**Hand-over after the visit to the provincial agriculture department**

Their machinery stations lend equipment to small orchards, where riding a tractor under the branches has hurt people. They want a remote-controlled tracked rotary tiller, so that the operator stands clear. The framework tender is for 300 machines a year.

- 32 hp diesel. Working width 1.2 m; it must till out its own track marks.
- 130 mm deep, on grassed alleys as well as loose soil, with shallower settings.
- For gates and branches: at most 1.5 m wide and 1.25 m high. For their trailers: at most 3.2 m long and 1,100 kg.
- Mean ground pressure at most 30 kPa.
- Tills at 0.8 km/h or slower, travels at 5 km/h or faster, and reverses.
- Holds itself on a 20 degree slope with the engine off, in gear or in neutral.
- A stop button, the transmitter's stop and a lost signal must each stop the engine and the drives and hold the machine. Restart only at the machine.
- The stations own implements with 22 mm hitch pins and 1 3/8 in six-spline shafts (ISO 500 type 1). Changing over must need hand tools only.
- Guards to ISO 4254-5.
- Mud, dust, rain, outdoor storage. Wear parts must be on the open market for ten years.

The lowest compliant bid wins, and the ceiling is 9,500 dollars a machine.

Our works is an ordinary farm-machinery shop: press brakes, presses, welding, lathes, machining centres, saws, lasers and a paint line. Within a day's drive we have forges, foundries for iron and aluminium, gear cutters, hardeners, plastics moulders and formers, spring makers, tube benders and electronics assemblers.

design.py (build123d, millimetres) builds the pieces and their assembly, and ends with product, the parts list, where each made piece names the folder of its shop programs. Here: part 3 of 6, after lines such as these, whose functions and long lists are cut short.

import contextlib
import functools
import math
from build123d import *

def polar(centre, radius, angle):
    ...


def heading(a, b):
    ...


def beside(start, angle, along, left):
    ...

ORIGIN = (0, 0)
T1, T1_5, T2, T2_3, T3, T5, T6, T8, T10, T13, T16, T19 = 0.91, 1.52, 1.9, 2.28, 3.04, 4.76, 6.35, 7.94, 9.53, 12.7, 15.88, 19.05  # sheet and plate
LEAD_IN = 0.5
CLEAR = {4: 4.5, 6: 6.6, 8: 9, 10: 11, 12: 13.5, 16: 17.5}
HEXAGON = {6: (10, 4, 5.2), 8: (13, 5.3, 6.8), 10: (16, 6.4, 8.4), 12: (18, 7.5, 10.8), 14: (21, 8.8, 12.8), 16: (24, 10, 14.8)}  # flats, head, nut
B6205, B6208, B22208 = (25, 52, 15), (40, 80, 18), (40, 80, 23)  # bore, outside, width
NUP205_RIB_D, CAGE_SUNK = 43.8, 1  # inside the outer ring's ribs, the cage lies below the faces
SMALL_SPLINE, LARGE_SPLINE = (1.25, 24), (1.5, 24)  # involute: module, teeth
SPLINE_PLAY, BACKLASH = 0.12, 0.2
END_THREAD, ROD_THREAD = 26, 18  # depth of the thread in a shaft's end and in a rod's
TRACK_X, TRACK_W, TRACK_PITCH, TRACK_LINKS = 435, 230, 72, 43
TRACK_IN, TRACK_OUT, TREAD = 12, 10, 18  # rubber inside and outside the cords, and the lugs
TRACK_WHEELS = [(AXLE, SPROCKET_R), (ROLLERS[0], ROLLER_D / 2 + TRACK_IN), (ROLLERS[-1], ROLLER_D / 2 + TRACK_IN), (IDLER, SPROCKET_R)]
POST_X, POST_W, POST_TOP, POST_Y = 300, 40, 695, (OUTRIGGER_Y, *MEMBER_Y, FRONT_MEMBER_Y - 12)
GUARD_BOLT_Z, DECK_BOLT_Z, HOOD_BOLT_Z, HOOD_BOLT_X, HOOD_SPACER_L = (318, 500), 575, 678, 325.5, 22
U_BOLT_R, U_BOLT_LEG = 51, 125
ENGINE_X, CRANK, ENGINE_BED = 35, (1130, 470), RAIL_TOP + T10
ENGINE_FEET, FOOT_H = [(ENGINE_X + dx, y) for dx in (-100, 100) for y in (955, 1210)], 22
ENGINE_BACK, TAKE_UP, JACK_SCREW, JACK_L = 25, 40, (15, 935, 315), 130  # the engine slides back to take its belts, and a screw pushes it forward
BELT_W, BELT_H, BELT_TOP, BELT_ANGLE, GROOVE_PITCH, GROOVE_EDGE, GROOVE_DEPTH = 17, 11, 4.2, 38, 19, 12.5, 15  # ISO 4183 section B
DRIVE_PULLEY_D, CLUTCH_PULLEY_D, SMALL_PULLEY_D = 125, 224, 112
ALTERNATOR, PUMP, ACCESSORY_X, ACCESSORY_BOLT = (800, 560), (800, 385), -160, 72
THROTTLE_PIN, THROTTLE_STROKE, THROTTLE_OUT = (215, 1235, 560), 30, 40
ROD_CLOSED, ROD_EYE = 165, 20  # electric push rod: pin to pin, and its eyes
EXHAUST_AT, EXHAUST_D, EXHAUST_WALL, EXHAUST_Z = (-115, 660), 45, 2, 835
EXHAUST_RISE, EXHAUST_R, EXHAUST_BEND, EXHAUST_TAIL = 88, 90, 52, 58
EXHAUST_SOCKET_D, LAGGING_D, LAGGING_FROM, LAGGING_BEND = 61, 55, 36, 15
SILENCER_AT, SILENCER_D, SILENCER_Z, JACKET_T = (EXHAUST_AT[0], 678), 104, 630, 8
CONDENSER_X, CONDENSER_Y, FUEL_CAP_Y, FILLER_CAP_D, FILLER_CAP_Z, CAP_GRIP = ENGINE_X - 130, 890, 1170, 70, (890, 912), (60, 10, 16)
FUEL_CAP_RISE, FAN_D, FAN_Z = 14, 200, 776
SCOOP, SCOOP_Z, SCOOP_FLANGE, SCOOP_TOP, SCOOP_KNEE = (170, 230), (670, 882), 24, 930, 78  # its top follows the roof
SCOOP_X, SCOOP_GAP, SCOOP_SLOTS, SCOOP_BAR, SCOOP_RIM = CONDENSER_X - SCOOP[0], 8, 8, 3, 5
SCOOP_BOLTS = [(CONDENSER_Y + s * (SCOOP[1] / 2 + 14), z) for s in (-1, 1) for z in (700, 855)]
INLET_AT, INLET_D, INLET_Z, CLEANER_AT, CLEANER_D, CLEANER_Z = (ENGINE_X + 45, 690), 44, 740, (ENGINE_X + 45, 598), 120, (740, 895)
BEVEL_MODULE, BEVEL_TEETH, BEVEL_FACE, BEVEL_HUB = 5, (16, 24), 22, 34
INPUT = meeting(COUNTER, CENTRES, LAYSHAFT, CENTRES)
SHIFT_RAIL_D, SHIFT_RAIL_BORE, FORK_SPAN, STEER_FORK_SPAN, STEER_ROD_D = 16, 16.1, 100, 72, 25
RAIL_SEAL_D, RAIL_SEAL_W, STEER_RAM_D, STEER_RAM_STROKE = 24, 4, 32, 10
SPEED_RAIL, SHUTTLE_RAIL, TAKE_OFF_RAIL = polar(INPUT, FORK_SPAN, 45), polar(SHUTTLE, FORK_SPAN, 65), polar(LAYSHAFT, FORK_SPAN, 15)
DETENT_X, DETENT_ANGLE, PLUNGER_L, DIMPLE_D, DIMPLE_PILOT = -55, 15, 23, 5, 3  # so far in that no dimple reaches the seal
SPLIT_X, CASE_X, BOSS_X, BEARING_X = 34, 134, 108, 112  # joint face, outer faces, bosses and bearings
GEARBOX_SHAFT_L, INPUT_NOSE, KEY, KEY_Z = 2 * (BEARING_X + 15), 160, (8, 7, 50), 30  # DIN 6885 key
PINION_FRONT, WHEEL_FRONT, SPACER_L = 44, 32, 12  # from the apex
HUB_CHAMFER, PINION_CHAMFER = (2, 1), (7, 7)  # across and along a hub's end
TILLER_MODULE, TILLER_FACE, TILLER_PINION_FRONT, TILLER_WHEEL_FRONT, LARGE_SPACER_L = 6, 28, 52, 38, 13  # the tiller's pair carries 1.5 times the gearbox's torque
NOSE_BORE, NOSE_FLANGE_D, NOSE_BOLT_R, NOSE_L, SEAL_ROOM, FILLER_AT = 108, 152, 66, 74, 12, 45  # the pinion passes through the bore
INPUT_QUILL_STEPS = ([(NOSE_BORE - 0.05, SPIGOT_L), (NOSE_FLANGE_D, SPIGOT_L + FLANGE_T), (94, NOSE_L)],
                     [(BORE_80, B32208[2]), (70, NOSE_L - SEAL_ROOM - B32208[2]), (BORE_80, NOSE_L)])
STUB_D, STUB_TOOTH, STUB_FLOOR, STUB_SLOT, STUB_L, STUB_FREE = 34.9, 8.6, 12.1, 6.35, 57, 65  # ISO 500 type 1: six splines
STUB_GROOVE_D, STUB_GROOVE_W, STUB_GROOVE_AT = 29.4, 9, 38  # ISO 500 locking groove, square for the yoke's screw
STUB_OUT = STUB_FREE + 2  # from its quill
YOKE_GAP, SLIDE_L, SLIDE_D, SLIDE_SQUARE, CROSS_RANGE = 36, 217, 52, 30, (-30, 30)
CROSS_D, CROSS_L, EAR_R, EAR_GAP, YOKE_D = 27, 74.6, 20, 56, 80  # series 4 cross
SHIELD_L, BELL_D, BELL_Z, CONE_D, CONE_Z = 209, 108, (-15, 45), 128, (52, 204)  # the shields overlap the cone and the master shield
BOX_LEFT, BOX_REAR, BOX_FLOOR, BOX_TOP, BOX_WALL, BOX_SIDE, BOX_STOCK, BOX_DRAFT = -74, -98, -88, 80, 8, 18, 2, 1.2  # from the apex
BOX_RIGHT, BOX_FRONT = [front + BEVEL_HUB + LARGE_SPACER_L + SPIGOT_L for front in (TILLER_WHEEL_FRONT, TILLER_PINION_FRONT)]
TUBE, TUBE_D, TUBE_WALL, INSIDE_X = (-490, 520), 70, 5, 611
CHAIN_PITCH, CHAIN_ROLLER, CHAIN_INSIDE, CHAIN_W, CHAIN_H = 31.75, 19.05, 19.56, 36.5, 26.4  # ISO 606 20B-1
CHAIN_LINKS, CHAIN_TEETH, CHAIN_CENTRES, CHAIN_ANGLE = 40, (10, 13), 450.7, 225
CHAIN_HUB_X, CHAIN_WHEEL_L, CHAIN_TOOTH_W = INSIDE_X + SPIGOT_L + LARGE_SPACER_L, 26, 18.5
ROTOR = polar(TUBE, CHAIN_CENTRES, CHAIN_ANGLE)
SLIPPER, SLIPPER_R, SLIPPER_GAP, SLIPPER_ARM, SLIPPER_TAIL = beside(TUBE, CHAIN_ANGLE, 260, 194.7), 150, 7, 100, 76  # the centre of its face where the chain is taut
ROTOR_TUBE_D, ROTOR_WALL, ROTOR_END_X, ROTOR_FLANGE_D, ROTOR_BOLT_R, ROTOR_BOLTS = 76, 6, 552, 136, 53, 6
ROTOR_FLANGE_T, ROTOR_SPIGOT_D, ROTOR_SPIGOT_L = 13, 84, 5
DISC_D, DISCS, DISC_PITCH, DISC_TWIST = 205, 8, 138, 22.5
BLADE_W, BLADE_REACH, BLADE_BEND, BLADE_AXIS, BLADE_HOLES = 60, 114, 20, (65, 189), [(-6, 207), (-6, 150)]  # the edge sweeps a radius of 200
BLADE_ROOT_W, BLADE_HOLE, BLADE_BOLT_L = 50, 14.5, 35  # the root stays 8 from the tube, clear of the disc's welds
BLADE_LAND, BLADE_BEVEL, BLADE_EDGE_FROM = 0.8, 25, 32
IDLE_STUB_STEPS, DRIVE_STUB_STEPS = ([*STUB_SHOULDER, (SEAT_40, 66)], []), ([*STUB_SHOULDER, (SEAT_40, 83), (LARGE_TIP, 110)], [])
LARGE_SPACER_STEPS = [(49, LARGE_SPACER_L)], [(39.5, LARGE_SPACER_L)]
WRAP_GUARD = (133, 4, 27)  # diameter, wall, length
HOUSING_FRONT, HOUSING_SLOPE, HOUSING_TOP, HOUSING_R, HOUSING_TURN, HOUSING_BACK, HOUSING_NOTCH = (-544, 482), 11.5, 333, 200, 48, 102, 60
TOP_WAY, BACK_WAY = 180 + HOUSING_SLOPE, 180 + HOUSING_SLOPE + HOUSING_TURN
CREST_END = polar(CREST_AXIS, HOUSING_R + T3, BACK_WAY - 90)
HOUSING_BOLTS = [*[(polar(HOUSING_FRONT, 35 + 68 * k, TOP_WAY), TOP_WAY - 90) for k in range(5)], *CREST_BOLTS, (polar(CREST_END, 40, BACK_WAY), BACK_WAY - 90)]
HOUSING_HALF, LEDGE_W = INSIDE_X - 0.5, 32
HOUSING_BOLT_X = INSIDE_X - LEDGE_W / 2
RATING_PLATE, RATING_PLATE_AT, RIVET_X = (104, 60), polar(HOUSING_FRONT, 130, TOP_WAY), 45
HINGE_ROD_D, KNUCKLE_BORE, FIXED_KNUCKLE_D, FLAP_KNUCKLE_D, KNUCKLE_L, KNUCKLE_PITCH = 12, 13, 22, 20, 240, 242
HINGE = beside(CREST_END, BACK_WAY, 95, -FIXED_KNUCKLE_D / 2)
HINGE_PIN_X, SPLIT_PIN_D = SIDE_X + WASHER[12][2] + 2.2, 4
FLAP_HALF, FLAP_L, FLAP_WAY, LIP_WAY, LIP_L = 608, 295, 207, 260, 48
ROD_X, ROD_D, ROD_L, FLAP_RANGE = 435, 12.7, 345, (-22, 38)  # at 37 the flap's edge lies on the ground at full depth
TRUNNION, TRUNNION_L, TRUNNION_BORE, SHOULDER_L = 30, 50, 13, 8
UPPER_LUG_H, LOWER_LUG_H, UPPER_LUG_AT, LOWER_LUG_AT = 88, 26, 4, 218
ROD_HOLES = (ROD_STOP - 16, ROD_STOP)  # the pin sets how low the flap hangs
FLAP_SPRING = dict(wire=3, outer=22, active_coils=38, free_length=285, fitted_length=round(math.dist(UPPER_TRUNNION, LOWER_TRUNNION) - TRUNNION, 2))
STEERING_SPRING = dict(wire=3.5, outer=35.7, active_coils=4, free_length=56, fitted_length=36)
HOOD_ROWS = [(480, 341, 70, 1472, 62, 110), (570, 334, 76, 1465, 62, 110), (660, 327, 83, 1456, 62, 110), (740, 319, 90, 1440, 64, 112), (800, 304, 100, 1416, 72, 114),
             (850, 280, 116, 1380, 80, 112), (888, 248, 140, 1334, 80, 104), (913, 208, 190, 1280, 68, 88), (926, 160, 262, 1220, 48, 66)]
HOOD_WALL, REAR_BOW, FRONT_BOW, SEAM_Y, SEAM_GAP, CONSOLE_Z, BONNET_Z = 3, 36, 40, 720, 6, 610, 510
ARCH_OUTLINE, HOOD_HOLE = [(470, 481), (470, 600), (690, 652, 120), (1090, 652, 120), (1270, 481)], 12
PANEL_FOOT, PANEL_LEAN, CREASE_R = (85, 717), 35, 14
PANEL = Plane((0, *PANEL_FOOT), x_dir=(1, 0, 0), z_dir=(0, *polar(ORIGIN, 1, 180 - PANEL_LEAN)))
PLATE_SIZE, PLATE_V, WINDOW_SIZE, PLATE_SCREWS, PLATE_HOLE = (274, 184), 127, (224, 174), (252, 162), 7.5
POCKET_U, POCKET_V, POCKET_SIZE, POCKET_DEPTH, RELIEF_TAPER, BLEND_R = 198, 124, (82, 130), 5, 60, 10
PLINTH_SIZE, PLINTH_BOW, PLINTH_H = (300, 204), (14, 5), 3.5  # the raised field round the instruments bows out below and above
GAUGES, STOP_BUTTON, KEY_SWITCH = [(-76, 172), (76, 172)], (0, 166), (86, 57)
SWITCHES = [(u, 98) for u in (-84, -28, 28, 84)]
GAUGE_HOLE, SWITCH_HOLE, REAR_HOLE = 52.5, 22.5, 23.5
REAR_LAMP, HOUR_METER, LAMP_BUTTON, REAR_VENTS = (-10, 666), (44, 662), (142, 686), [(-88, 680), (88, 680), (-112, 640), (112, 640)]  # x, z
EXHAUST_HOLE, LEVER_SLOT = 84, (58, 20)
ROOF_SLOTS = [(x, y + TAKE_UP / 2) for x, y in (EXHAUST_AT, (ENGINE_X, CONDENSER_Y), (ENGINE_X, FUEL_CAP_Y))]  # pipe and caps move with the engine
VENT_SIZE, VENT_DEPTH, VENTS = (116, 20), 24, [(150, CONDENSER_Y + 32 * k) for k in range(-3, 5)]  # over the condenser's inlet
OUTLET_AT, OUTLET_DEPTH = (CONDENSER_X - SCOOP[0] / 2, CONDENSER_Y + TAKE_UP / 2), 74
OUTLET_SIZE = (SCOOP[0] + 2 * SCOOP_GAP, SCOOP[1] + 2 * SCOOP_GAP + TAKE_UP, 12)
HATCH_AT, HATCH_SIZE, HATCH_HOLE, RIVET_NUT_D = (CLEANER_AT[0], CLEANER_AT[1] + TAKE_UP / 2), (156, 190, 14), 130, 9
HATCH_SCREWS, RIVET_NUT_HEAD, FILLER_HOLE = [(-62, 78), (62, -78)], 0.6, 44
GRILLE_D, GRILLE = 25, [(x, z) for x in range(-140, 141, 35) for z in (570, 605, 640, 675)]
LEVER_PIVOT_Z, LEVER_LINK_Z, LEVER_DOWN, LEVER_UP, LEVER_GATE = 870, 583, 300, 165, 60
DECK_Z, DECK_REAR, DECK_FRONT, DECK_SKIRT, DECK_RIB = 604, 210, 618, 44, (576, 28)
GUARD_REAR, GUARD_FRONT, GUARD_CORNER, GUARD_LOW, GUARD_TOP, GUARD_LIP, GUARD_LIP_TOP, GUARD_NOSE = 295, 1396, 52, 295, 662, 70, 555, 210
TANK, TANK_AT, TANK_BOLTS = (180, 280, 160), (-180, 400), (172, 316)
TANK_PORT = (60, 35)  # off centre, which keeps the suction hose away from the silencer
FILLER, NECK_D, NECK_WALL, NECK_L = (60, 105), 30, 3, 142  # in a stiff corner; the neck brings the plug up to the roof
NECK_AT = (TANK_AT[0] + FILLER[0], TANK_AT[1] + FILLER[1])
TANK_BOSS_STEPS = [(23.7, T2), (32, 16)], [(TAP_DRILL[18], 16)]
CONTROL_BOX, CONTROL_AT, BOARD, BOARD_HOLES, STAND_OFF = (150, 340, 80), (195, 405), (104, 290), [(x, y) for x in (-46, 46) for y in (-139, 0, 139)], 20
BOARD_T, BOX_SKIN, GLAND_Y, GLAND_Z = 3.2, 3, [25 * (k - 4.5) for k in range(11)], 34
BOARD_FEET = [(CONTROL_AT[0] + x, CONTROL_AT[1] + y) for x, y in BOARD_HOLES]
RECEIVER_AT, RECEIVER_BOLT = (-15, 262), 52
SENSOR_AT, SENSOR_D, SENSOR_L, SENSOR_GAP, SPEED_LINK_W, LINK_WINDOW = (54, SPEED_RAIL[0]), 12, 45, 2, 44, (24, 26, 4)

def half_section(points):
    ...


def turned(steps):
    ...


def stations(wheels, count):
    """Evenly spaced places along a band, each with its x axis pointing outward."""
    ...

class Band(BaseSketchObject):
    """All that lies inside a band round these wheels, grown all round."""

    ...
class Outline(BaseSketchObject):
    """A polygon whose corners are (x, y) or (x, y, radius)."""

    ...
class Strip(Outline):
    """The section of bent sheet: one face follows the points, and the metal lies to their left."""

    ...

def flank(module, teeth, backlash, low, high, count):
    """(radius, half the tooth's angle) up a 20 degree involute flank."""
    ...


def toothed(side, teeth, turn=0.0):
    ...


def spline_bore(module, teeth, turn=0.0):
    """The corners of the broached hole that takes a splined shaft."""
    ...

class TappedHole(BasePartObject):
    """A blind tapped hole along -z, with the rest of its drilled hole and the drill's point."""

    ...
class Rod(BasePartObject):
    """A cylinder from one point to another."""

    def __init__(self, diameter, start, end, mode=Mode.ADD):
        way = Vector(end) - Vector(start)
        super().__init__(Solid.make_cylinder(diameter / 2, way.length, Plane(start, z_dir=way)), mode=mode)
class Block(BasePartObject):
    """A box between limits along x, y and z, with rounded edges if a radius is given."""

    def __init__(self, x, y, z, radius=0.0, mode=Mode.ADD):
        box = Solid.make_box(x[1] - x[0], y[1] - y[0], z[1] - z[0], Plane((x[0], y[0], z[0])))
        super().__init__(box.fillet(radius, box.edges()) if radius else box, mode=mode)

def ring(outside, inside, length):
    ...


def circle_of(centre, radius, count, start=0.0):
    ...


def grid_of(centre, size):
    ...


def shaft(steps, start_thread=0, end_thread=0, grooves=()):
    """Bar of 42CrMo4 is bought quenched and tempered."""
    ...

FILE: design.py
def stub(steps):
    with BuildPart() as piece:
        add(shaft(steps, end_thread=12))
        with PolarLocations(ROTOR_BOLT_R, ROTOR_BOLTS):
            Hole(10 / 2)
    return piece.part


def make_drive_stub():
    return stub(DRIVE_STUB_STEPS)


def make_idle_stub():
    return stub(IDLE_STUB_STEPS)


def make_wrap_guard():
    diameter, wall, length = WRAP_GUARD
    return ring(diameter, diameter - 2 * wall, length)


def make_large_spacer():
    return turned(LARGE_SPACER_STEPS)


ROTOR_TUBE_L = 2 * (ROTOR_END_X - ROTOR_SPIGOT_L - 2)
ROTOR_SEAT = ROTOR_TUBE_D + 0.4


def make_rotor_tube():
    return ring(ROTOR_TUBE_D, ROTOR_TUBE_D - 2 * ROTOR_WALL, ROTOR_TUBE_L)


def rotor_ring(bore, thickness):
    with BuildPart() as piece:
        add(ring(ROTOR_FLANGE_D, bore, thickness))
        with PolarLocations(ROTOR_BOLT_R, ROTOR_BOLTS):
            Hole(CLEAR[10] / 2)
    return piece.part


def make_rotor_flange():
    """Its face, its holes and the recess that centres the stub are cut after welding."""
    with BuildPart() as flange:
        add(rotor_ring(ROTOR_SEAT, ROTOR_FLANGE_T))
        with Locations((0, 0, ROTOR_FLANGE_T)):
            Hole(ROTOR_SPIGOT_D / 2, ROTOR_SPIGOT_L)
    return flange.part


def make_rotor_shim():
    """Sheet of 0.3 to 1.9 is chosen so that the rotor lies between its bearings with 0.1 to 0.4 of end play."""
    return rotor_ring(ROTOR_SPIGOT_D + 0.5, T1)


def make_blade_disc():
    with BuildPart() as disc:
        add(ring(DISC_D, ROTOR_SEAT, T8))
        with PolarLocations(0, 4):
            with Locations(*[(y - BLADE_AXIS[0], z - BLADE_AXIS[1]) for y, z in BLADE_HOLES]):
                Hole(BLADE_HOLE / 2)
    return disc.part


def make_right_blade():
    """An L blade: its wing lies on z = 0 and cuts toward -y, its shank sweeps up to the disc."""
    bend_top, straight, (middle, neck), root = BLADE_BEND + T6, 45, BLADE_HOLES[1], BLADE_HOLES[0][1] + 22
    front, back = middle - BLADE_ROOT_W / 2, middle + BLADE_ROOT_W / 2
    with BuildPart() as blade:
        with BuildSketch(Plane.XZ):
            Strip([(0, bend_top + 5), (0, 0), (BLADE_REACH, 0)], T6, BLADE_BEND)
        extrude(amount=-BLADE_W)
        with BuildSketch(Plane.YZ):
            with BuildLine():
                Polyline((0, straight), (0, bend_top + 5), (BLADE_W, bend_top + 5), (BLADE_W, straight))
                TangentArc((back, neck), (BLADE_W, straight), tangent=(0, -1))
                FilletPolyline((back, neck), (back, root), (front, root), (front, neck), radius=12)
                TangentArc((front, neck), (0, straight), tangent=(0, -1))
            make_face()
            with Locations(*BLADE_HOLES):
                Circle(BLADE_HOLE / 2, mode=Mode.SUBTRACT)
        extrude(amount=T6, dir=(1, 0, 0))
        with BuildSketch(Plane.YZ.offset(BLADE_EDGE_FROM)):
            Outline([(0, BLADE_LAND), polar((0, BLADE_LAND), 16, BLADE_BEVEL), (0, 2 * T6)])
        extrude(amount=BLADE_REACH, mode=Mode.SUBTRACT)
    return blade.part


def make_left_blade():
    with BuildPart() as blade:
        add(make_right_blade())
        mirror(about=Plane.YZ, mode=Mode.REPLACE)
    return blade.part


def housing_line(under, start, end):
    """The housing's profile, under its outer face by this much."""
    to_corner = (HOUSING_R + T3 - under) * math.tan(math.radians(HOUSING_TURN / 2))
    return [beside(HOUSING_FRONT, TOP_WAY, start, under), beside(HOUSING_FRONT, TOP_WAY, HOUSING_TOP + to_corner, under), beside(CREST_END, BACK_WAY, end, under)]


def on_profile(x, point, normal):
    return Plane((x, *point), x_dir=(1, 0, 0), z_dir=(0, *polar(ORIGIN, 1, normal)))


def make_rotor_housing():
    with BuildPart() as housing:
        with BuildSketch(Plane.YZ):
            Strip(housing_line(0, 0, HOUSING_BACK), T3, HOUSING_R)
        extrude(amount=HOUSING_HALF, both=True)
        with BuildSketch(on_profile(SPLIT_X + (BOX_LEFT + BOX_RIGHT) / 2, HOUSING_FRONT, TOP_WAY - 90)):
            RectangleRounded(BOX_RIGHT - BOX_LEFT + 8, 2 * HOUSING_NOTCH, 4)
        extrude(amount=-T3, mode=Mode.SUBTRACT)
        with Locations(*[on_profile(side * HOUSING_BOLT_X, *bolt) for side in (-1, 1) for bolt in HOUSING_BOLTS]):
            Hole(10 / 2, T6)
        with Locations(*[on_profile(side * RIVET_X, RATING_PLATE_AT, TOP_WAY - 90) for side in (-1, 1)]):
            Hole(3.2 / 2, T6)
    return housing.part


def make_housing_ledge():
    with BuildPart() as ledge:
        with BuildSketch(Plane.YZ):
            Strip(housing_line(T3, 15, HOUSING_BACK - 25), T10, HOUSING_R - T10)
        extrude(amount=LEDGE_W / 2, both=True)
        with Locations(*[on_profile(0, *bolt) for bolt in HOUSING_BOLTS]):
            Hole(8 / 2, 2 * T10)
    return ledge.part


def make_rating_plate():
    with BuildPart() as plate:
        with BuildSketch():
            RectangleRounded(*RATING_PLATE, 4)
            with Locations((-RIVET_X, 0), (RIVET_X, 0)):
                Circle(3.2 / 2, mode=Mode.SUBTRACT)
        extrude(amount=T1)
    return plate.part


def make_housing_knuckle():
    return ring(FIXED_KNUCKLE_D, KNUCKLE_BORE, KNUCKLE_L)


def make_flap_knuckle():
    return ring(FLAP_KNUCKLE_D, KNUCKLE_BORE, KNUCKLE_L)


def pinned_rod(diameter, length, holes):
    with BuildPart() as rod:
        Rod(diameter, (0, 0, 0), (0, 0, length))
        with Locations(*[Plane((0, 0, z), z_dir=(1, 0, 0)) for z in holes]):
            Hole(SPLIT_PIN_D / 2)
    return rod.part


HINGE_ROD_L = 2 * HINGE_PIN_X + 16
HINGE_ROD_HOLES = (8, HINGE_ROD_L - 8)


def make_hinge_rod():
    return pinned_rod(HINGE_ROD_D, HINGE_ROD_L, HINGE_ROD_HOLES)


def make_spring_rod():
    return pinned_rod(ROD_D, ROD_L, ROD_HOLES)


def make_flap():
    edge = beside(HINGE, FLAP_WAY, FLAP_L, -T3 / 2)
    with BuildPart() as flap:
        with BuildSketch(Plane.YZ):
            Strip([beside(HINGE, FLAP_WAY, FLAP_KNUCKLE_D / 2, -T3 / 2), edge, polar(edge, LIP_L, LIP_WAY)], T3, 4)
        extrude(amount=FLAP_HALF, both=True)
        with BuildSketch(*[on_profile(side * KNUCKLE_PITCH, HINGE, FLAP_WAY - 90) for side in (-1, 1)]):  # clear of the housing's knuckles
            Rectangle(KNUCKLE_L + 4, FIXED_KNUCKLE_D + 4)
        extrude(amount=T3, both=True, mode=Mode.SUBTRACT)
    return flap.part


def make_trunnion():
    with BuildPart() as block:
        Box(TRUNNION, TRUNNION, TRUNNION_L)
        with Locations(Plane.YZ):
            Hole(TRUNNION_BORE / 2)
        Hole(8 / 2)
    return block.part


def rod_lug(height, before, after):
    with BuildPart() as lug:
        with BuildSketch():
            Outline([(-before, 0), (after, 0), (15, height + 15, 13), (-15, height + 15, 13)])
            with Locations((0, height)):
                Circle(10.4 / 2, mode=Mode.SUBTRACT)
        extrude(amount=T6)
    return lug.part


def make_upper_rod_lug():
    return rod_lug(UPPER_LUG_H, 58, UPPER_LUG_AT)


def make_lower_rod_lug():
    return rod_lug(LOWER_LUG_H, 32, 32)


# ======== Deck, tank, guard and gear lever

DECK_HOLES = [(p, CLEAR[8]) for p in grid_of(TANK_AT, TANK_BOLTS)] + [(p, CLEAR[4]) for p in BOARD_FEET + circle_of(RECEIVER_AT, RECEIVER_BOLT, 2)] + [(SENSOR_AT, SENSOR_D + 0.5)]

def make_deck():
    with BuildPart() as deck:
        with BuildSketch(Plane.XZ.offset(-DECK_FRONT)):
            Strip([(POST_X, -DECK_SKIRT), (POST_X, 0), (-POST_X, 0), (-POST_X, -DECK_SKIRT)], T3, 4)
        extrude(amount=DECK_FRONT - DECK_REAR)
        with BuildSketch():
            with Locations((0, SPEED_RAIL[0])):  # the gate of the gear lever
                SlotCenterToCenter(LEVER_GATE, ROD_D + 4)
            for centre, diameter in DECK_HOLES:
                with Locations(centre):
                    Circle(diameter / 2)
        extrude(amount=-T3, mode=Mode.SUBTRACT)
        for y in POST_Y[:2]:
            Rod(10, (-POST_X, y, DECK_BOLT_Z - DECK_Z), (POST_X, y, DECK_BOLT_Z - DECK_Z), mode=Mode.SUBTRACT)
    return deck.part


def make_deck_rib():
    with BuildPart() as rib:
        with BuildSketch():
            Rectangle(*DECK_RIB, align=(Align.CENTER, Align.MAX))
        extrude(amount=T6)
    return rib.part


def make_lever_stand():
    height = LEVER_PIVOT_Z - DECK_Z
    with BuildPart() as stand:
        with BuildSketch():
            Outline([(-45, 0), (45, 0), (16, height + 16, 14), (-16, height + 16, 14)])
            with Locations((0, height)):
                Circle(10.4 / 2, mode=Mode.SUBTRACT)
        extrude(amount=T6)
    return stand.part


def make_gear_lever():
    with BuildPart() as lever:
        Rod(ROD_D, (0, 0, -LEVER_DOWN), (0, 0, LEVER_UP))
        with Locations((0, 0, LEVER_UP)):
            TappedHole(8, ROD_THREAD)
    return lever.part


GUARD_BOLTS = [(y, z) for y in POST_Y[1:] for z in GUARD_BOLT_Z]


def make_belt_guard():
    """It closes the hood's left arch, and goes round the front of the flywheel."""
    with BuildPart() as guard:
        with BuildSketch(Plane.XY.offset(GUARD_LOW)):
            Strip([(GUARD_NOSE, GUARD_FRONT), (GUARD_CORNER, GUARD_FRONT), (0, GUARD_FRONT - GUARD_CORNER), (0, GUARD_REAR), (GUARD_LIP, GUARD_REAR)], T2, 3)
        extrude(amount=GUARD_TOP - GUARD_LOW)
        Block((0, GUARD_LIP), (GUARD_REAR, GUARD_REAR + 20), (GUARD_LIP_TOP, GUARD_TOP), mode=Mode.SUBTRACT)
        with Locations(*[Plane((0, *p), z_dir=(1, 0, 0)) for p in (*GUARD_BOLTS, (POST_Y[1], DECK_BOLT_Z))]):
            Hole(10 / 2)
    return guard.part


def make_air_scoop():
    """It carries the condenser's hot air out through the roof: 0.4 m3/s leave its grille at 13 m/s, which asks 90 Pa of the fan. Its back lies on x = 0."""
    (depth, width), (low, eaves) = SCOOP, SCOOP_Z
    half, rim = width / 2, depth - T1_5
    with BuildPart() as scoop:
        with BuildSketch(Plane.XY.offset(low)):
            Strip([(rim, half + SCOOP_FLANGE), (rim, half), (0, half), (0, -half), (rim, -half), (rim, -half - SCOOP_FLANGE)], T1_5, 2)
        extrude(amount=eaves - low)
        for y in (-half + T1_5, half):
            with BuildSketch(Plane.XZ.offset(-y)):
                Outline([(SCOOP_RIM, eaves), (depth - SCOOP_RIM, eaves), (depth - SCOOP_RIM, SCOOP_TOP), (SCOOP_KNEE, SCOOP_TOP), (SCOOP_RIM, eaves + SCOOP_RIM)])
            extrude(amount=T1_5)
        with Locations(*[Plane((depth, y - CONDENSER_Y, z), z_dir=(1, 0, 0)) for y, z in SCOOP_BOLTS]):
            Hole(CLEAR[6] / 2)
    return scoop.part


def make_scoop_floor():
    with BuildPart() as floor:
        with BuildSketch():
            Rectangle(*SCOOP, align=(Align.MIN, Align.CENTER))
        extrude(amount=T1_5)
    return floor.part


def make_scoop_grille():
    """It lies between the scoop's cheeks, and its upright leg closes the scoop above the fan's flange."""
    eaves, width = SCOOP_Z[1], SCOOP[1] - 2 * T1_5
    line = [(SCOOP[0] - SCOOP_RIM, eaves), (SCOOP[0] - SCOOP_RIM, SCOOP_TOP), (SCOOP_KNEE, SCOOP_TOP), (T1_5, eaves)]
    pitch = (width - 2 * SCOOP_RIM + SCOOP_BAR) / SCOOP_SLOTS
    with BuildPart() as grille:
        with BuildSketch(Plane.XZ):
            Strip(line, T1_5, 2)
        extrude(amount=width / 2, both=True)
        for a, b in zip(line[1:], line[2:]):
            with BuildSketch(Plane(((a[0] + b[0]) / 2, 0, (a[1] + b[1]) / 2), x_dir=(0, 1, 0), z_dir=(b[1] - a[1], 0, a[0] - b[0]))):
                with GridLocations(pitch, 0, SCOOP_SLOTS, 1):
                    RectangleRounded(pitch - SCOOP_BAR, round(math.dist(a, b)) - 14, 2)
            extrude(amount=-T1_5, mode=Mode.SUBTRACT)
    return grille.part


def make_tank_base():
    with BuildPart() as base:
        with BuildSketch():
            RectangleRounded(TANK[0] + 12, TANK_BOLTS[1] + 26, 8)
            with Locations(*grid_of(ORIGIN, TANK_BOLTS)):
                Circle(CLEAR[8] / 2, mode=Mode.SUBTRACT)
        extrude(amount=T3)
    return base.part


def make_tank_shell():
    width, length, height = TANK
    with BuildPart() as shell:
        with BuildSketch(Plane.XZ):
            Strip([(width / 2, 0), (width / 2, height), (-width / 2, height), (-width / 2, 0)], T2, 3)
        extrude(amount=length / 2, both=True)
        with Locations(FILLER):
            Hole(24 / 2)
    return shell.part


def make_tank_end():
    width, _, height = TANK
    with BuildPart() as end:
        with BuildSketch():
            Outline([(-width / 2, 0), (width / 2, 0), (width / 2, height, 3 + T2), (-width / 2, height, 3 + T2)])
            with Locations(TANK_PORT):
                Circle(24 / 2, mode=Mode.SUBTRACT)
        extrude(amount=T2)
    return end.part


def make_filler_neck():
    return ring(NECK_D, NECK_D - 2 * NECK_WALL, NECK_L)


def make_tank_boss():
    with BuildPart() as boss:
        add(turned(TANK_BOSS_STEPS))
        Hole(18 / 2)  # M18 x 1.5
    return boss.part


# ======== Hood

def hood_section(z, half, rear, front, rear_r, front_r):
    with BuildSketch(Plane.XY.offset(z)) as section:
        with BuildLine():
            ThreePointArc((-half, rear + REAR_BOW), (0, rear), (half, rear + REAR_BOW))
            Line((half, rear + REAR_BOW), (half, front - FRONT_BOW))
            ThreePointArc((half, front - FRONT_BOW), (0, front), (-half, front - FRONT_BOW))
            Line((-half, front - FRONT_BOW), (-half, rear + REAR_BOW))
        make_face()
        fillet(section.vertices().group_by(Axis.Y)[0], rear_r)
        fillet(section.vertices().group_by(Axis.Y)[-1], front_r)
    return section.sketch


def hood_rows(wall):
    """The rows and one more between each two, all set in by wall, square to the skin."""
    first, last = (tuple(3 * a - 3 * b + c for a, b, c in zip(*three)) for three in (HOOD_ROWS[:3], HOOD_ROWS[:-4:-1]))
    wide, fine, rows = [first, *HOOD_ROWS, last], HOOD_ROWS[:1], []
    for k, row in enumerate(HOOD_ROWS[1:]):
        fine += [tuple((9 * (b + c) - a - d) / 16 for a, b, c, d in zip(*wide[k:k + 4])), row]
    for below, (z, half, rear, front, rear_r, front_r), above in zip(fine[:1] + fine, fine, fine[1:] + fine[-1:]):
        leans = [math.atan2(abs(above[k] - below[k]), above[0] - below[0]) for k in (1, 2, 3)]
        down = wall if above[0] == z else wall * math.sin(leans[0])
        side, back, nose = ((wall - down * math.sin(lean)) / math.cos(lean) for lean in leans)
        rows.append((z - down, half - side, rear + back, front - nose, rear_r - (side + back) / 2, front_r - (side + nose) / 2))
    return rows


@functools.cache
def hood_body(wall=0):
    """The whole hood as one solid, or, with wall, the room inside it."""
    face, shift = PANEL.offset(-PLINTH_H - wall), wall * math.tan(math.radians(90 - RELIEF_TAPER) / 2)
    half, low, high = PLINTH_SIZE[0] / 2 - shift, PLATE_V - PLINTH_SIZE[1] / 2 + shift, PLATE_V + PLINTH_SIZE[1] / 2 - shift
    with BuildPart() as body:
        loft([hood_section(*row) for row in hood_rows(wall)])
        split(bisect_by=face, keep=Keep.BOTTOM)
        fillet(body.faces().filter_by(face)[0].edges(), CREASE_R - wall)
        for u in (-POCKET_U, POCKET_U):  # a shallow pocket on each side of the instruments
            with BuildSketch(face):
                with Locations((u, POCKET_V)):
                    RectangleRounded(POCKET_SIZE[0] + 2 * shift, POCKET_SIZE[1] + 2 * shift, 16 + shift)
            extrude(amount=-POCKET_DEPTH, taper=RELIEF_TAPER, mode=Mode.SUBTRACT)
        with BuildSketch(face) as plinth:
            with BuildLine():
                ThreePointArc((-half, low), (0, low - PLINTH_BOW[0]), (half, low))
                Line((half, low), (half, high))
                ThreePointArc((half, high), (0, high + PLINTH_BOW[1]), (-half, high))
                Line((-half, high), (-half, low))
            make_face()
            fillet(plinth.vertices(), 16 - shift)
        extrude(amount=PLINTH_H, taper=RELIEF_TAPER)
        floors, (field,), (top,) = body.faces().filter_by(face).group_by(Axis(face.origin, face.z_dir))
        left, foot, right = field.inner_wires().sort_by(Axis.X)
        ridges, valleys = [*top.edges(), *left.edges(), *right.edges()], [*floors.edges(), *foot.edges()]
        fillet(ridges, BLEND_R - wall)
        fillet(valleys, BLEND_R + wall)
    return body.part


def hood_shell(rear, front, low):
    with BuildPart() as shell:
        add(hood_body())
        add(hood_body(HOOD_WALL), mode=Mode.SUBTRACT)
        Block((-400, 400), (rear, front), (low, 1000), mode=Mode.INTERSECT)
        with BuildSketch(Plane.YZ):
            Outline(ARCH_OUTLINE)
            with Locations(*[(y, HOOD_BOLT_Z) for y in POST_Y]):
                Circle(HOOD_HOLE / 2)
        extrude(amount=400, both=True, mode=Mode.SUBTRACT)
        with BuildSketch(Plane.XY.offset(HOOD_ROWS[-1][0])):
            with Locations(*ROOF_SLOTS):
                SlotCenterToCenter(TAKE_UP, EXHAUST_HOLE, rotation=90)
        extrude(amount=VENT_DEPTH, both=True, mode=Mode.SUBTRACT)
    return shell.part


def make_console():
    with BuildPart() as console:
        add(hood_shell(0, SEAM_Y - SEAM_GAP / 2, CONSOLE_Z))
        with BuildSketch(PANEL):
            with Locations((0, PLATE_V)):
                RectangleRounded(*WINDOW_SIZE, 10)
                with GridLocations(*PLATE_SCREWS, 2, 2):
                    Circle(PLATE_HOLE / 2)
        extrude(amount=2 * HOOD_WALL, both=True, mode=Mode.SUBTRACT)
        with BuildSketch(Plane.XY.offset(HOOD_ROWS[-1][0])):
            with Locations((0, SPEED_RAIL[0])):
                SlotOverall(*LEVER_SLOT)
            with Locations(NECK_AT):
                Circle(FILLER_HOLE / 2)
            with Locations(HATCH_AT):
                SlotCenterToCenter(TAKE_UP, HATCH_HOLE, rotation=90)
                with Locations(*HATCH_SCREWS):
                    Circle(RIVET_NUT_D / 2)
        extrude(amount=2 * HOOD_WALL, both=True, mode=Mode.SUBTRACT)
        with BuildSketch(Plane.XZ):
            with Locations(REAR_LAMP, HOUR_METER, LAMP_BUTTON):
                Circle(REAR_HOLE / 2)
            with Locations(*REAR_VENTS):
                Circle(HOOD_HOLE / 2)
        extrude(amount=-120, mode=Mode.SUBTRACT)
    return console.part


def make_bonnet():
    with BuildPart() as bonnet:
        add(hood_shell(SEAM_Y + SEAM_GAP / 2, 1500, BONNET_Z))
        with BuildSketch(Plane.XZ.offset(-1500)):  # cooling air comes in here
            with Locations(*GRILLE):
                Circle(GRILLE_D / 2)
        extrude(amount=100, mode=Mode.SUBTRACT)
        with BuildSketch(Plane.XY.offset(HOOD_ROWS[-1][0])):
            with Locations(*VENTS):
                SlotOverall(*VENT_SIZE)
        extrude(amount=VENT_DEPTH, both=True, mode=Mode.SUBTRACT)
        with BuildSketch(Plane.XY.offset(HOOD_ROWS[-1][0])):  # the air scoop rises through it
            with Locations(OUTLET_AT):
                RectangleRounded(*OUTLET_SIZE)
        extrude(amount=OUTLET_DEPTH, both=True, mode=Mode.SUBTRACT)
    return bonnet.part


def make_hatch():
    with BuildPart() as hatch:
        with BuildSketch():
            RectangleRounded(*HATCH_SIZE)
            with Locations(*HATCH_SCREWS):
                Circle(PLATE_HOLE / 2, mode=Mode.SUBTRACT)
        extrude(amount=T1_5)
    return hatch.part


def make_instrument_plate():
    with BuildPart() as plate:
        with BuildSketch():
            with Locations((0, PLATE_V)):
                RectangleRounded(*PLATE_SIZE, 10)
                with GridLocations(*PLATE_SCREWS, 2, 2):
                    Circle(CLEAR[6] / 2, mode=Mode.SUBTRACT)
            with Locations(*GAUGES):
                Circle(GAUGE_HOLE / 2, mode=Mode.SUBTRACT)
            with Locations(*SWITCHES, STOP_BUTTON, KEY_SWITCH):
                Circle(SWITCH_HOLE / 2, mode=Mode.SUBTRACT)
        extrude(amount=T2)
    return plate.part


def make_exhaust_pipe():
    with BuildPart() as pipe:
        with BuildLine(Plane.XZ):
            Line((0, 0), (0, EXHAUST_RISE))
            bend = CenterArc((-EXHAUST_R, EXHAUST_RISE), EXHAUST_R, 0, EXHAUST_BEND)
            Line(bend @ 1, bend @ 1 + (bend % 1) * EXHAUST_TAIL)
        with BuildSketch():
            Circle(EXHAUST_D / 2)
            Circle(EXHAUST_D / 2 - EXHAUST_WALL, mode=Mode.SUBTRACT)
        sweep()
    return pipe.part


def coil(spring):
    return ring(spring["outer"], spring["outer"] - 2 * spring["wire"], spring["fitted_length"])


def make_flap_spring():
    return coil(FLAP_SPRING)


def make_steering_spring():
    return coil(STEERING_SPRING)


def make_relay_board():
    with BuildPart() as board:
        with BuildSketch():
            Rectangle(*BOARD)
            with Locations(*BOARD_HOLES):
                Circle(4.3 / 2, mode=Mode.SUBTRACT)
        extrude(amount=BOARD_T)
    return board.part


# ======== Bought parts

def bolt(size, length):
    flats, head, _ = HEXAGON[size]
    with BuildPart() as piece:
        with BuildSketch():
            RegularPolygon(flats / 2, 6, major_radius=False)
        extrude(amount=head)
        Rod(size, (0, 0, 0), (0, 0, -length))
    return piece.part


def flange_bolt(length):
    with BuildPart() as piece:
        revolve(half_section([(0, -length), (4, -length), (4, 0), (9, 0), (9, 1.2), (6, 2.4), (0, 2.4)]), Axis.Z)
        with BuildSketch():
            RegularPolygon(HEXAGON[8][0] / 2, 6, major_radius=False)
        extrude(amount=8.1)
    return piece.part


def nut(size, collar=0.0, height=None):
    flats, height = HEXAGON[size][0], height or HEXAGON[size][2]
    with BuildPart() as piece:
        with BuildSketch():
            RegularPolygon(flats / 2, 6, major_radius=False)
        extrude(amount=height)
        if collar:
            Rod(0.9 * flats, (0, 0, height), (0, 0, height + collar))
        Hole(size / 2)
    return piece.part


def socket_screw(section, key, depth):
    with BuildPart() as piece:
        revolve(half_section(section), Axis.Z)
        with BuildSketch(Plane.XY.offset(section[-1][1])):
            RegularPolygon(key / 2, 6, major_radius=False)
        extrude(amount=-depth, mode=Mode.SUBTRACT)
    return piece.part


def cap_screw(length):
    return socket_screw([(0, -length), (4, -length), (4, 0), (6.5, 0), (6.5, 8), (0, 8)], 6, 4)


def set_screw(length):
    return socket_screw([(0, -length), (4, -length), (4, 0), (0, 0)], 4, 3)


def make_panel_screw():
    return socket_screw([(0, -16), (3, -16), (3, 0), (5.25, 0), (5.25, 0.5), (4.4, 2), (2.6, 3.3), (0, 3.3)], 4, 2)


def make_box_screw():
    return socket_screw([(0, -10), (2, -10), (2, 0), (3.5, 0), (3.5, 4), (0, 4)], 3, 2)


def make_thumb_screw():
    with BuildPart() as screw:
        Rod(24, (0, 0, 0), (0, 0, 5))
        chamfer(screw.edges().filter_by(GeomType.CIRCLE), LEAD_IN)
        Rod(6, (0, 0, 0), (0, 0, -20))
    return screw.part


def make_rivet_nut():
    # The collar that setting raises behind the wall is left out
    with BuildPart() as piece:
        revolve(half_section([(3, -11), (RIVET_NUT_D / 2, -11), (RIVET_NUT_D / 2, 0), (5, 0), (5, RIVET_NUT_HEAD), (3, RIVET_NUT_HEAD)]), Axis.Z)
    return piece.part


def make_shoulder_screw():
    return socket_screw([(0, -SHOULDER_L - 13), (4, -SHOULDER_L - 13), (4, -SHOULDER_L), (4.99, -SHOULDER_L), (4.99, 0), (8, 0), (8, 7), (0, 7)], 5, 4)


def make_rivet():
    with BuildPart() as rivet:
        revolve(half_section([(0, -5.8), (1.5, -5.4), (2.6, -4), (1.5, -4), (1.5, 0), (2.6, 0), (1.5, 1.4), (0, 1.8)]), Axis.Z)
    return rivet.part


def dowel(length):
    return turned(([(8, length)], []))


def split_pin(through):
    with BuildPart() as pin:
        top = through / 2
        Rod(3.7, (0, 0, top + 1), (0, 0, -top - 1.5))
        with BuildSketch(Plane.YZ):  # the eye, and the legs as opened
            Circle(top + 1.8)
            Circle(top + 0.02, mode=Mode.SUBTRACT)
            Outline([ORIGIN, (-through, -through), (through, -through)], mode=Mode.INTERSECT)
            with Locations((0, top + 3.2)):
                Circle(3.7)
                Circle(1.9, mode=Mode.SUBTRACT)
        extrude(amount=1, both=True)
    return pin.part


def parallel_key(length):
    with BuildPart() as key:
        with BuildSketch(Plane.YZ):
            SlotOverall(length, KEY[0], rotation=90)
        extrude(amount=KEY[1])
    return key.part


def circlip(size):
    thickness, inner = size[0], size[1] / 2
    with BuildPart() as clip:
        with BuildSketch():
            with Locations((0, 0.7)):
                Circle(1.19 * inner)
            with Locations((-4.9, -inner - 1.7), (4.9, -inner - 1.7)):  # the lugs for the pliers
                Circle(2.5)
                Circle(1.25, mode=Mode.SUBTRACT)
            Circle(inner, mode=Mode.SUBTRACT)
            Rectangle(4.7, 2 * inner, align=(Align.CENTER, Align.MAX), mode=Mode.SUBTRACT)
        extrude(amount=thickness)
    return clip.part


def make_u_bolt():
    with BuildPart() as piece:
        with BuildLine(Plane.YZ):
            Line((U_BOLT_R, -U_BOLT_LEG), (U_BOLT_R, 0))
            CenterArc(ORIGIN, U_BOLT_R, 0, 180)
            Line((-U_BOLT_R, 0), (-U_BOLT_R, -U_BOLT_LEG))
        with BuildSketch(Plane((0, U_BOLT_R, -U_BOLT_LEG))):
            Circle(12 / 2)
        sweep()
    return piece.part


def inner_ring(size):
    bore, outside, width = size
    return ring(bore + 0.32 * (outside - bore), bore, width)


def outer_ring(size):
    bore, outside, width = size
    return ring(outside, bore + 0.32 * (outside - bore) + 0.4, width)


def ribbed_ring():
    """The outer ring of an NUP 205 with its rollers and cage."""
    with BuildPart() as piece:
        add(outer_ring(B6205))
        with Locations(Plane.YX, Plane.XY.offset(B6205[2])):
            Cylinder(NUP205_RIB_D / 2, 2 * CAGE_SUNK, mode=Mode.SUBTRACT)
    return piece.part


def raceway(size, z):
    """The radius inside a taper bearing's cup."""
    bore, outside, width, cup = size
    return outside / 2 - 0.085 * (outside - bore) - 0.21 * (z - width + cup)


def taper_cone(size):
    # Rollers and cage are one with the inner ring
    bore, width = size[0] / 2, size[2]
    with BuildPart() as cone:
        revolve(half_section([(bore, 0), (bore + 6, 0), *[(raceway(size, z) - 0.06, z) for z in (2.5, width - 1)], (bore + 4, width), (bore, width)]), Axis.Z)
    return cone.part


def taper_cup(size):
    _, outside, back, width = size
    with BuildPart() as cup:
        revolve(half_section([(outside / 2, back - width), (outside / 2, back), *[(raceway(size, z), z) for z in (back, back - width)]]), Axis.Z)
    return cup.part


def seal(bore, outside, width):
    with BuildPart() as piece:
        revolve(half_section([(bore / 2 + 1, 0), (outside / 2, 0), (outside / 2, width), (outside / 2 - 2, width), (outside / 2 - 2, 2), (bore / 2 + 3, 2), (bore / 2 + 3, width - 1),
                              (bore / 2 + 1, width - 1), (bore / 2 - 0.2, width - 3)]), Axis.Z)
    return piece.part


def make_rail_seal():
    with BuildPart() as piece:
        heel, rim = SHIFT_RAIL_D / 2 + 0.6, RAIL_SEAL_D / 2
        revolve(half_section([(heel, 0), (rim, 0), (rim, RAIL_SEAL_W), (heel, RAIL_SEAL_W), (SHIFT_RAIL_D / 2 - 0.5, RAIL_SEAL_W / 2)]), Axis.Z)
    return piece.part


def make_plunger_body():
    with BuildPart() as body:
        Rod(10, (0, 0, 0), (0, 0, PLUNGER_L))
        Rod(6.1, (0, 0, 0), (0, 0, 12), mode=Mode.SUBTRACT)
        Block((-5, 5), (-0.8, 0.8), (PLUNGER_L - 2, PLUNGER_L), mode=Mode.SUBTRACT)
    return body.part


def make_plunger_ball():
    with BuildPart() as ball:
        Sphere(3)
    return ball.part


def make_knob():
    with BuildPart() as knob:
        with BuildSketch(Plane.XZ):
            with BuildLine():
                Polyline((0, 56), (0, -15), (4, -15), (4, 0), (11, 0), (20, 30))
                ThreePointArc((20, 30), (16.5, 48), (0, 56))
            make_face()
        revolve(axis=Axis.Z)
    return knob.part


def make_screw_plug():
    return socket_screw([(0, -12), (9, -12), (9, 0), (11.5, 0), (11.5, 4), (0, 4)], 8, 7)


def make_grease_nipple():
    with BuildPart() as nipple:
        revolve(half_section([(0, -5.5), (3, -5.5), (3, 3), (2.4, 6), (3.25, 7.5), (2.3, 10.5), (0, 10.5)]), Axis.Z)
        with BuildSketch():
            RegularPolygon(3.5, 6, major_radius=False)
        extrude(amount=3)
    return nipple.part


def make_hose_fitting():
    with BuildPart() as fitting:
        with BuildSketch():
            RegularPolygon(12, 6, major_radius=False)
        extrude(amount=8)
        Rod(18, (0, 0, -12), (0, 0, 24))
        Hole(5)
    return fitting.part


def make_track():
    places = stations(TRACK_WHEELS, 2 * TRACK_LINKS)
    with BuildPart() as track:
        with BuildSketch():
            Band(TRACK_WHEELS, TRACK_OUT)
            Band(TRACK_WHEELS, -TRACK_IN, mode=Mode.SUBTRACT)
        extrude(amount=TRACK_W / 2, both=True)
        for side, lugs in ((1, places[::2]), (-1, places[1::2])):
            with BuildSketch(Plane.XY.offset(side * 14)):  # staggered tread
                with Locations(*lugs):
                    Outline([(TRACK_OUT - 4, -19), (TRACK_OUT + TREAD + 3, -11), (TRACK_OUT + TREAD + 3, 11), (TRACK_OUT - 4, 19)])
                Band(TRACK_WHEELS, TRACK_OUT + TREAD, mode=Mode.INTERSECT)
            extrude(amount=side * (TRACK_W / 2 - 14))
            with BuildSketch(Plane.XY.offset(side * 12)):  # guide horns of the steel cores
                with Locations(*places[1::2]):
                    Outline([(2 - TRACK_IN, -12), (2 - TRACK_IN, 12), (-22 - TRACK_IN, 7), (-22 - TRACK_IN, -7)])
            extrude(amount=side * 18)
        with BuildSketch():  # the sprocket's teeth enter between the cores
            with Locations(*places[::2]):
                Outline([(-22, -20), (TRACK_OUT + 2, -23), (TRACK_OUT + 2, 23), (-22, 20)])
        extrude(amount=12, both=True, mode=Mode.SUBTRACT)
    return track.part


def belt_wheels(centre, diameter):
    return [(CRANK, DRIVE_PULLEY_D / 2), (centre, diameter / 2)]


def v_belt(wheels):
    with BuildPart() as belt:
        foot = BELT_W / 2 - BELT_H * math.tan(math.radians(BELT_ANGLE / 2))
        with BuildSketch():
            Band(wheels, BELT_TOP)
        extrude(amount=BELT_W / 2 - 0.2, both=True)
        for z, grow in ((-BELT_W / 2, BELT_TOP), (-foot, BELT_TOP - BELT_H), (foot, BELT_TOP - BELT_H), (BELT_W / 2, BELT_TOP)):
            with BuildSketch(Plane.XY.offset(z)):
                Band(wheels, grow)
        loft(ruled=True, mode=Mode.SUBTRACT)
    return belt.part


BELTS = {"Main belt": belt_wheels(INPUT, CLUTCH_PULLEY_D), "Pump belt": belt_wheels(PUMP, SMALL_PULLEY_D), "Alternator belt": belt_wheels(ALTERNATOR, SMALL_PULLEY_D)}
CHAIN_WHEELS = [*[(c, n * CHAIN_PITCH / (2 * math.pi)) for c, n in zip((TUBE, ROTOR), CHAIN_TEETH)], (SLIPPER, -SLIPPER_R - CHAIN_ROLLER / 2 - 0.7)]
CHAIN_PINS = [tuple((place * Location((0.7, 0))).position)[:2] for place in stations(CHAIN_WHEELS, CHAIN_LINKS)]


def make_chain():
    with BuildPart() as chain:
        with BuildSketch(Plane.XY.offset(CHAIN_INSIDE / 2), Plane.XY.offset(-CHAIN_W / 2)):  # inner and outer plates as one
            Band(CHAIN_WHEELS, 9)
            Band(CHAIN_WHEELS, -9, mode=Mode.SUBTRACT)
            with Locations(*CHAIN_PINS):
                Circle(CHAIN_H / 2)
        extrude(amount=(CHAIN_W - CHAIN_INSIDE) / 2)
        with BuildSketch():
            with Locations(*CHAIN_PINS):
                Circle(CHAIN_ROLLER / 2)
        extrude(amount=CHAIN_INSIDE / 2, both=True)
    return chain.part


def chain_sprocket(centre, teeth):
    pitch_r, seat = CHAIN_PITCH / 2 / math.sin(math.pi / teeth), CHAIN_ROLLER / 2 + 0.25
    turn = heading(centre, min(CHAIN_PINS, key=lambda p: math.dist(p, centre)))
    with BuildPart() as sprocket:
        with BuildSketch(Plane.XY.offset(CHAIN_WHEEL_L - CHAIN_TOOTH_W)):
            Circle(pitch_r + 6)
            with PolarLocations(pitch_r, teeth, turn):
                Circle(seat, mode=Mode.SUBTRACT)
                Outline([polar(ORIGIN, seat, 115), (11, 17), (11, -17), polar(ORIGIN, seat, -115)], mode=Mode.SUBTRACT)
        extrude(amount=CHAIN_TOOTH_W)
        Rod(56, (0, 0, 0), (0, 0, CHAIN_WHEEL_L))
        with BuildSketch():
            Outline(spline_bore(*LARGE_SPLINE))
        extrude(amount=CHAIN_WHEEL_L, mode=Mode.SUBTRACT)
    return sprocket.part


def bevel_gear(module, face, spline, teeth, mate, front, turn, end=HUB_CHAMFER):
    """A straight bevel gear with its apex at the origin."""
    pitch_r, height, cone = module * teeth / 2, module * mate / 2, math.atan2(teeth, mate)
    cos, sin, inner = math.cos(cone), math.sin(cone), 1 - face / math.hypot(pitch_r, height)

    def on_back_cone(out):
        return pitch_r + out * cos, height - out * sin

    back_r = pitch_r / cos
    side = [(on_back_cone(r - back_r)[0] / on_back_cone(r - back_r)[1], a / cos)
            for r, a in flank(module, teeth / cos, BACKLASH, back_r - 1.25 * module, back_r + module, 5)]
    crown, heel = on_back_cone(module + 1), on_back_cone(-2 * module)
    toe, hub = (inner * crown[0], inner * crown[1]), 5 * module
    with BuildPart() as wheel:
        for z in (20, front + BEVEL_HUB + 1):
            with BuildSketch(Plane.XY.offset(z)):
                Outline(toothed([(z * slope, a) for slope, a in side], teeth, turn))
        loft(ruled=True)
        revolve(half_section([(0, front), (toe[0] - (front - toe[1]) * cos / sin, front), toe, crown, heel, (hub, heel[1]), (hub, front + BEVEL_HUB - end[1]), (hub - end[0], front + BEVEL_HUB), (0, front + BEVEL_HUB)]),
                Axis.Z, mode=Mode.INTERSECT)
        with BuildSketch(Plane.XY.offset(front)):
            Outline(spline_bore(*spline))
        extrude(amount=BEVEL_HUB, mode=Mode.SUBTRACT)
    return wheel.part


YOKE_SCREW_Z, YOKE_BASE, YOKE_END = YOKE_GAP + STUB_GROOVE_AT, YOKE_GAP + 12, YOKE_GAP + 54


def make_bevel_pinion():
    """Its hub thrusts on the inner ring of the roller bearing only, and leaves the oil a way in."""
    return bevel_gear(BEVEL_MODULE, BEVEL_FACE, SMALL_SPLINE, *BEVEL_TEETH, PINION_FRONT, 0, PINION_CHAMFER)


def make_bevel_wheel():
    return bevel_gear(BEVEL_MODULE, BEVEL_FACE, SMALL_SPLINE, *BEVEL_TEETH[::-1], WHEEL_FRONT, 180 / BEVEL_TEETH[1])


def make_tiller_bevel_pinion():
    return bevel_gear(TILLER_MODULE, TILLER_FACE, LARGE_SPLINE, *BEVEL_TEETH, TILLER_PINION_FRONT, 0)


def make_tiller_bevel_wheel():
    return bevel_gear(TILLER_MODULE, TILLER_FACE, LARGE_SPLINE, *BEVEL_TEETH[::-1], TILLER_WHEEL_FRONT, 180 / BEVEL_TEETH[1])


def yoke():
    """Two ears on the x axis, on a base toward +z."""
    with BuildPart() as piece:
        with BuildSketch(Plane.YZ):
            Circle(EAR_R)
            Rectangle(2 * EAR_R, YOKE_BASE, align=(Align.CENTER, Align.MIN))
            Circle(CROSS_D / 2 + 0.05, mode=Mode.SUBTRACT)
        extrude(amount=CROSS_L / 2, both=True)
        Block((-EAR_GAP / 2, EAR_GAP / 2), (-EAR_GAP, EAR_GAP), (-EAR_GAP, YOKE_GAP), mode=Mode.SUBTRACT)
        Cylinder(YOKE_D / 2, 4 * YOKE_BASE, mode=Mode.INTERSECT)
    return piece.part


def make_end_yoke():
    with BuildPart() as piece:
        add(yoke())
        Rod(54, (0, 0, YOKE_BASE), (0, 0, YOKE_END))
        with BuildSketch(Plane.XY.offset(YOKE_GAP)):  # ISO 500 type 1
            Circle(14.6)
            with PolarLocations(14, 6):
                Rectangle(7.2, STUB_TOOTH + 0.2)
        extrude(amount=YOKE_END, mode=Mode.SUBTRACT)
        Rod(8, (0, 0, YOKE_SCREW_Z), (40, 0, YOKE_SCREW_Z), mode=Mode.SUBTRACT)
    return piece.part


def make_joint_cross():
    with BuildPart() as cross:
        with PolarLocations(0, 2, 0, 180):
            Cylinder(CROSS_D / 2, CROSS_L, rotation=(0, 90, 0))
            Box(EAR_GAP - 0.2, CROSS_D + 3, CROSS_D + 3)
    return cross.part


def make_sliding_tube():
    half = SLIDE_SQUARE / 2 + 0.1
    with BuildPart() as piece:
        add(yoke())
        Rod(SLIDE_D, (0, 0, YOKE_BASE), (0, 0, SLIDE_L))
        Block((-half, half), (-half, half), (YOKE_BASE, SLIDE_L), mode=Mode.SUBTRACT)
    return piece.part


def make_sliding_shaft():
    half = SLIDE_SQUARE / 2
    with BuildPart() as piece:
        add(yoke())
        Rod(SLIDE_D, (0, 0, YOKE_BASE), (0, 0, YOKE_BASE + 18))
        Block((-half, half), (-half, half), (YOKE_BASE, SLIDE_L))
    return piece.part


def shaft_shield(diameter, wall=2):
    # It rides free on a slip ring and stands still, though it is listed with the half of the shaft that carries it
    (rim, shoulder), bell, tube, seat = BELL_Z, BELL_D / 2, diameter / 2, SLIDE_D / 2
    with BuildPart() as shield:
        revolve(half_section([(bell - wall, rim), (bell, rim), (bell, shoulder), (tube, shoulder + 20), (tube, SHIELD_L), (tube - wall, SHIELD_L), (tube - wall, shoulder + 20),
                              (seat, shoulder + 20), (seat, shoulder + 12), (tube + 5, shoulder + 12), (bell - wall, shoulder - 1)]), Axis.Z)
    return shield.part


def make_guard_cone():
    (start, mouth), neck, cone, wall = CONE_Z, INPUT_QUILL_STEPS[0][-1][0] / 2, CONE_D / 2, 2
    key = NOSE_L + STUB_OUT - STUB_GROOVE_AT
    with BuildPart() as guard:
        revolve(half_section([(neck, start), (neck + 2 * wall, start), (neck + 2 * wall, NOSE_L), (cone, NOSE_L + 16), (cone, mouth), (cone - wall, mouth),
                              (cone - wall, NOSE_L + 17), (neck, NOSE_L)]), Axis.Z)
        Rod(10, (0, 0, key), (-CONE_D, 0, key), mode=Mode.SUBTRACT)  # for the yoke's screw
    return guard.part


GOVERNOR_PIN_Y = THROTTLE_PIN[1] - ROD_CLOSED - THROTTLE_OUT
STARTER = (1345, 348)

def make_engine():
    x, (y, z) = ENGINE_X, CRANK
    tx, ty, tz = THROTTLE_PIN
    with BuildPart() as engine:
        Block((x - 120, x + 120), (930, 1235), (ENGINE_BED, ENGINE_BED + FOOT_H))  # feet
        with Locations(*ENGINE_FEET):
            Hole(16 / 2, 2 * ENGINE_BED)
        Block((x - 72, x + 72), (935, 1250), (ENGINE_BED + 5, 380), 10)  # sump
        Block((x - 120, x + 120), (930, 1300), (335, 615), 25)  # crankcase
        Block((x + 110, x + 148), (985, 1275), (370, 590), 14)  # timing cover
        Rod(70, (x + 140, y - 60, z), (x + 175, y - 60, z))  # boss of the starting handle
        Block((x - 72, x + 72), (715, 950), (z - 80, z + 80), 18)  # barrel
        Block((x - 78, x + 78), (640, 725), (z - 85, z + 85), 10)  # head
        Block((x - 55, x + 55), (585, 660), (z - 55, z + 55), 18)  # rocker cover
        Block((x - 55, x + 55), (790, 920), (z + 70, 660))  # water jacket
        Block((CONDENSER_X, x + 82), (CONDENSER_Y - 120, CONDENSER_Y + 120), (640, 860), 16)  # condenser; its fan blows to the left
        flange = SCOOP[1] / 2 + SCOOP_FLANGE
        Block((CONDENSER_X, CONDENSER_X + 20), (CONDENSER_Y - flange, CONDENSER_Y + flange), (SCOOP_Z[0] - 5, SCOOP_Z[1]))  # fan cowl
        for outside in range(FAN_D, 60, -22):  # its guard
            with Locations(Plane((CONDENSER_X, CONDENSER_Y, FAN_Z), z_dir=(1, 0, 0))):
                add(ring(outside, outside - 18, 7), mode=Mode.SUBTRACT)
        for slot in range(660, 840, 20):  # the core's inlet
            Block((x + 76, x + 83), (CONDENSER_Y - 100, CONDENSER_Y + 100), (slot, slot + 17), mode=Mode.SUBTRACT)
        with Locations(*[Plane((CONDENSER_X, *p), z_dir=(-1, 0, 0)) for p in SCOOP_BOLTS]):
            TappedHole(6, 12)
        Block((x - 90, x + 90), (1060, 1260), (605, 660))  # tank saddle
        Block((x - 125, x + 140), (1020, 1320), (640, 850), 30)  # fuel tank
        for cap_y, rise in ((CONDENSER_Y, 0), (FUEL_CAP_Y, FUEL_CAP_RISE)):  # the caps are turned by their grips through the roof
            Rod(56, (x, cap_y, 845), (x, cap_y, FILLER_CAP_Z[0] + rise))
            Rod(FILLER_CAP_D, *[(x, cap_y, cap_z + rise) for cap_z in FILLER_CAP_Z])
            with Locations((x, cap_y, FILLER_CAP_Z[1] + rise)):
                Box(*CAP_GRIP, align=(Align.CENTER, Align.CENTER, Align.MIN))
        Rod(INLET_D, (*INLET_AT, z + 80), (*INLET_AT, INLET_Z))  # inlet
        Rod(INLET_D - 6, (*INLET_AT, z + 90), (*INLET_AT, INLET_Z), mode=Mode.SUBTRACT)
        Block((EXHAUST_AT[0] - 22, x - 70), (660, 704), (z + 20, z + 64), 12)  # exhaust elbow and silencer
        Rod(40, (EXHAUST_AT[0], 682, z + 42), (EXHAUST_AT[0], 682, 640))
        Rod(SILENCER_D, (*SILENCER_AT, SILENCER_Z), (*SILENCER_AT, EXHAUST_Z - 5))
        Rod(EXHAUST_SOCKET_D, (*EXHAUST_AT, EXHAUST_Z - 10), (*EXHAUST_AT, EXHAUST_Z + 35))
        Rod(EXHAUST_D + 0.4, (*EXHAUST_AT, EXHAUST_Z), (*EXHAUST_AT, EXHAUST_Z + 35), mode=Mode.SUBTRACT)
        Rod(EXHAUST_D - 6, (*EXHAUST_AT, 650), (*EXHAUST_AT, EXHAUST_Z), mode=Mode.SUBTRACT)
        Rod(8, (*EXHAUST_AT, EXHAUST_Z + 20), (EXHAUST_AT[0], EXHAUST_AT[1] + 40, EXHAUST_Z + 20), mode=Mode.SUBTRACT)
        Rod(84, (-90, *STARTER), (80, *STARTER))  # starter
        Block((-80, -40), (1270, STARTER[0]), (330, 380))
        Rod(120, (-96, y, z), (x - 110, y, z))  # main bearing
        Rod(70.1, (-96, y, z), (x + 90, y, z), mode=Mode.SUBTRACT)
        Block((x + 130, tx + 12), (ty - 12, ty + 12), (tz - 17, tz - 10))  # lug of the throttle push rod
        Rod(CLEAR[6], (tx, ty, tz), (tx, ty, tz - 20), mode=Mode.SUBTRACT)
        Block((x + 100, tx + 14), (945, 975), (tz - 27, tz))  # guide of the governor slide
        Block((tx - 8.1, tx + 8.1), (940, 980), (tz - 17.1, tz - 9.9), mode=Mode.SUBTRACT)
    return engine.part


def make_air_cleaner():
    # Lid and element lift out by the wing nut, through the hatch
    (low, high), (x, y) = CLEANER_Z, INLET_AT
    with BuildPart() as cleaner:
        Rod(CLEANER_D, (*CLEANER_AT, low), (*CLEANER_AT, high))
        fillet(cleaner.edges().filter_by(GeomType.CIRCLE), 8)
        with Locations((*CLEANER_AT, high)):
            Box(40, 8, 18, align=(Align.CENTER, Align.CENTER, Align.MIN))
        Block((x - 28, x + 28), (CLEANER_AT[1], y + 28), (INLET_Z + 10, INLET_Z + 66), 14)  # elbow
        Rod(INLET_D + 10, (x, y, INLET_Z - 40), (x, y, INLET_Z + 30))
        Rod(INLET_D, (x, y, INLET_Z - 40), (x, y, INLET_Z), mode=Mode.SUBTRACT)
    return cleaner.part


def make_exhaust_sleeve():
    # It keeps the pipe's heat off the console
    with BuildPart() as sleeve:
        with BuildLine(Plane.XZ):
            Line((0, LAGGING_FROM), (0, EXHAUST_RISE))
            CenterArc((-EXHAUST_R, EXHAUST_RISE), EXHAUST_R, 0, LAGGING_BEND)
        with BuildSketch(Plane.XY.offset(LAGGING_FROM)):
            Circle(LAGGING_D / 2)
            Circle(EXHAUST_D / 2 + 0.1, mode=Mode.SUBTRACT)
        sweep()
    return sleeve.part
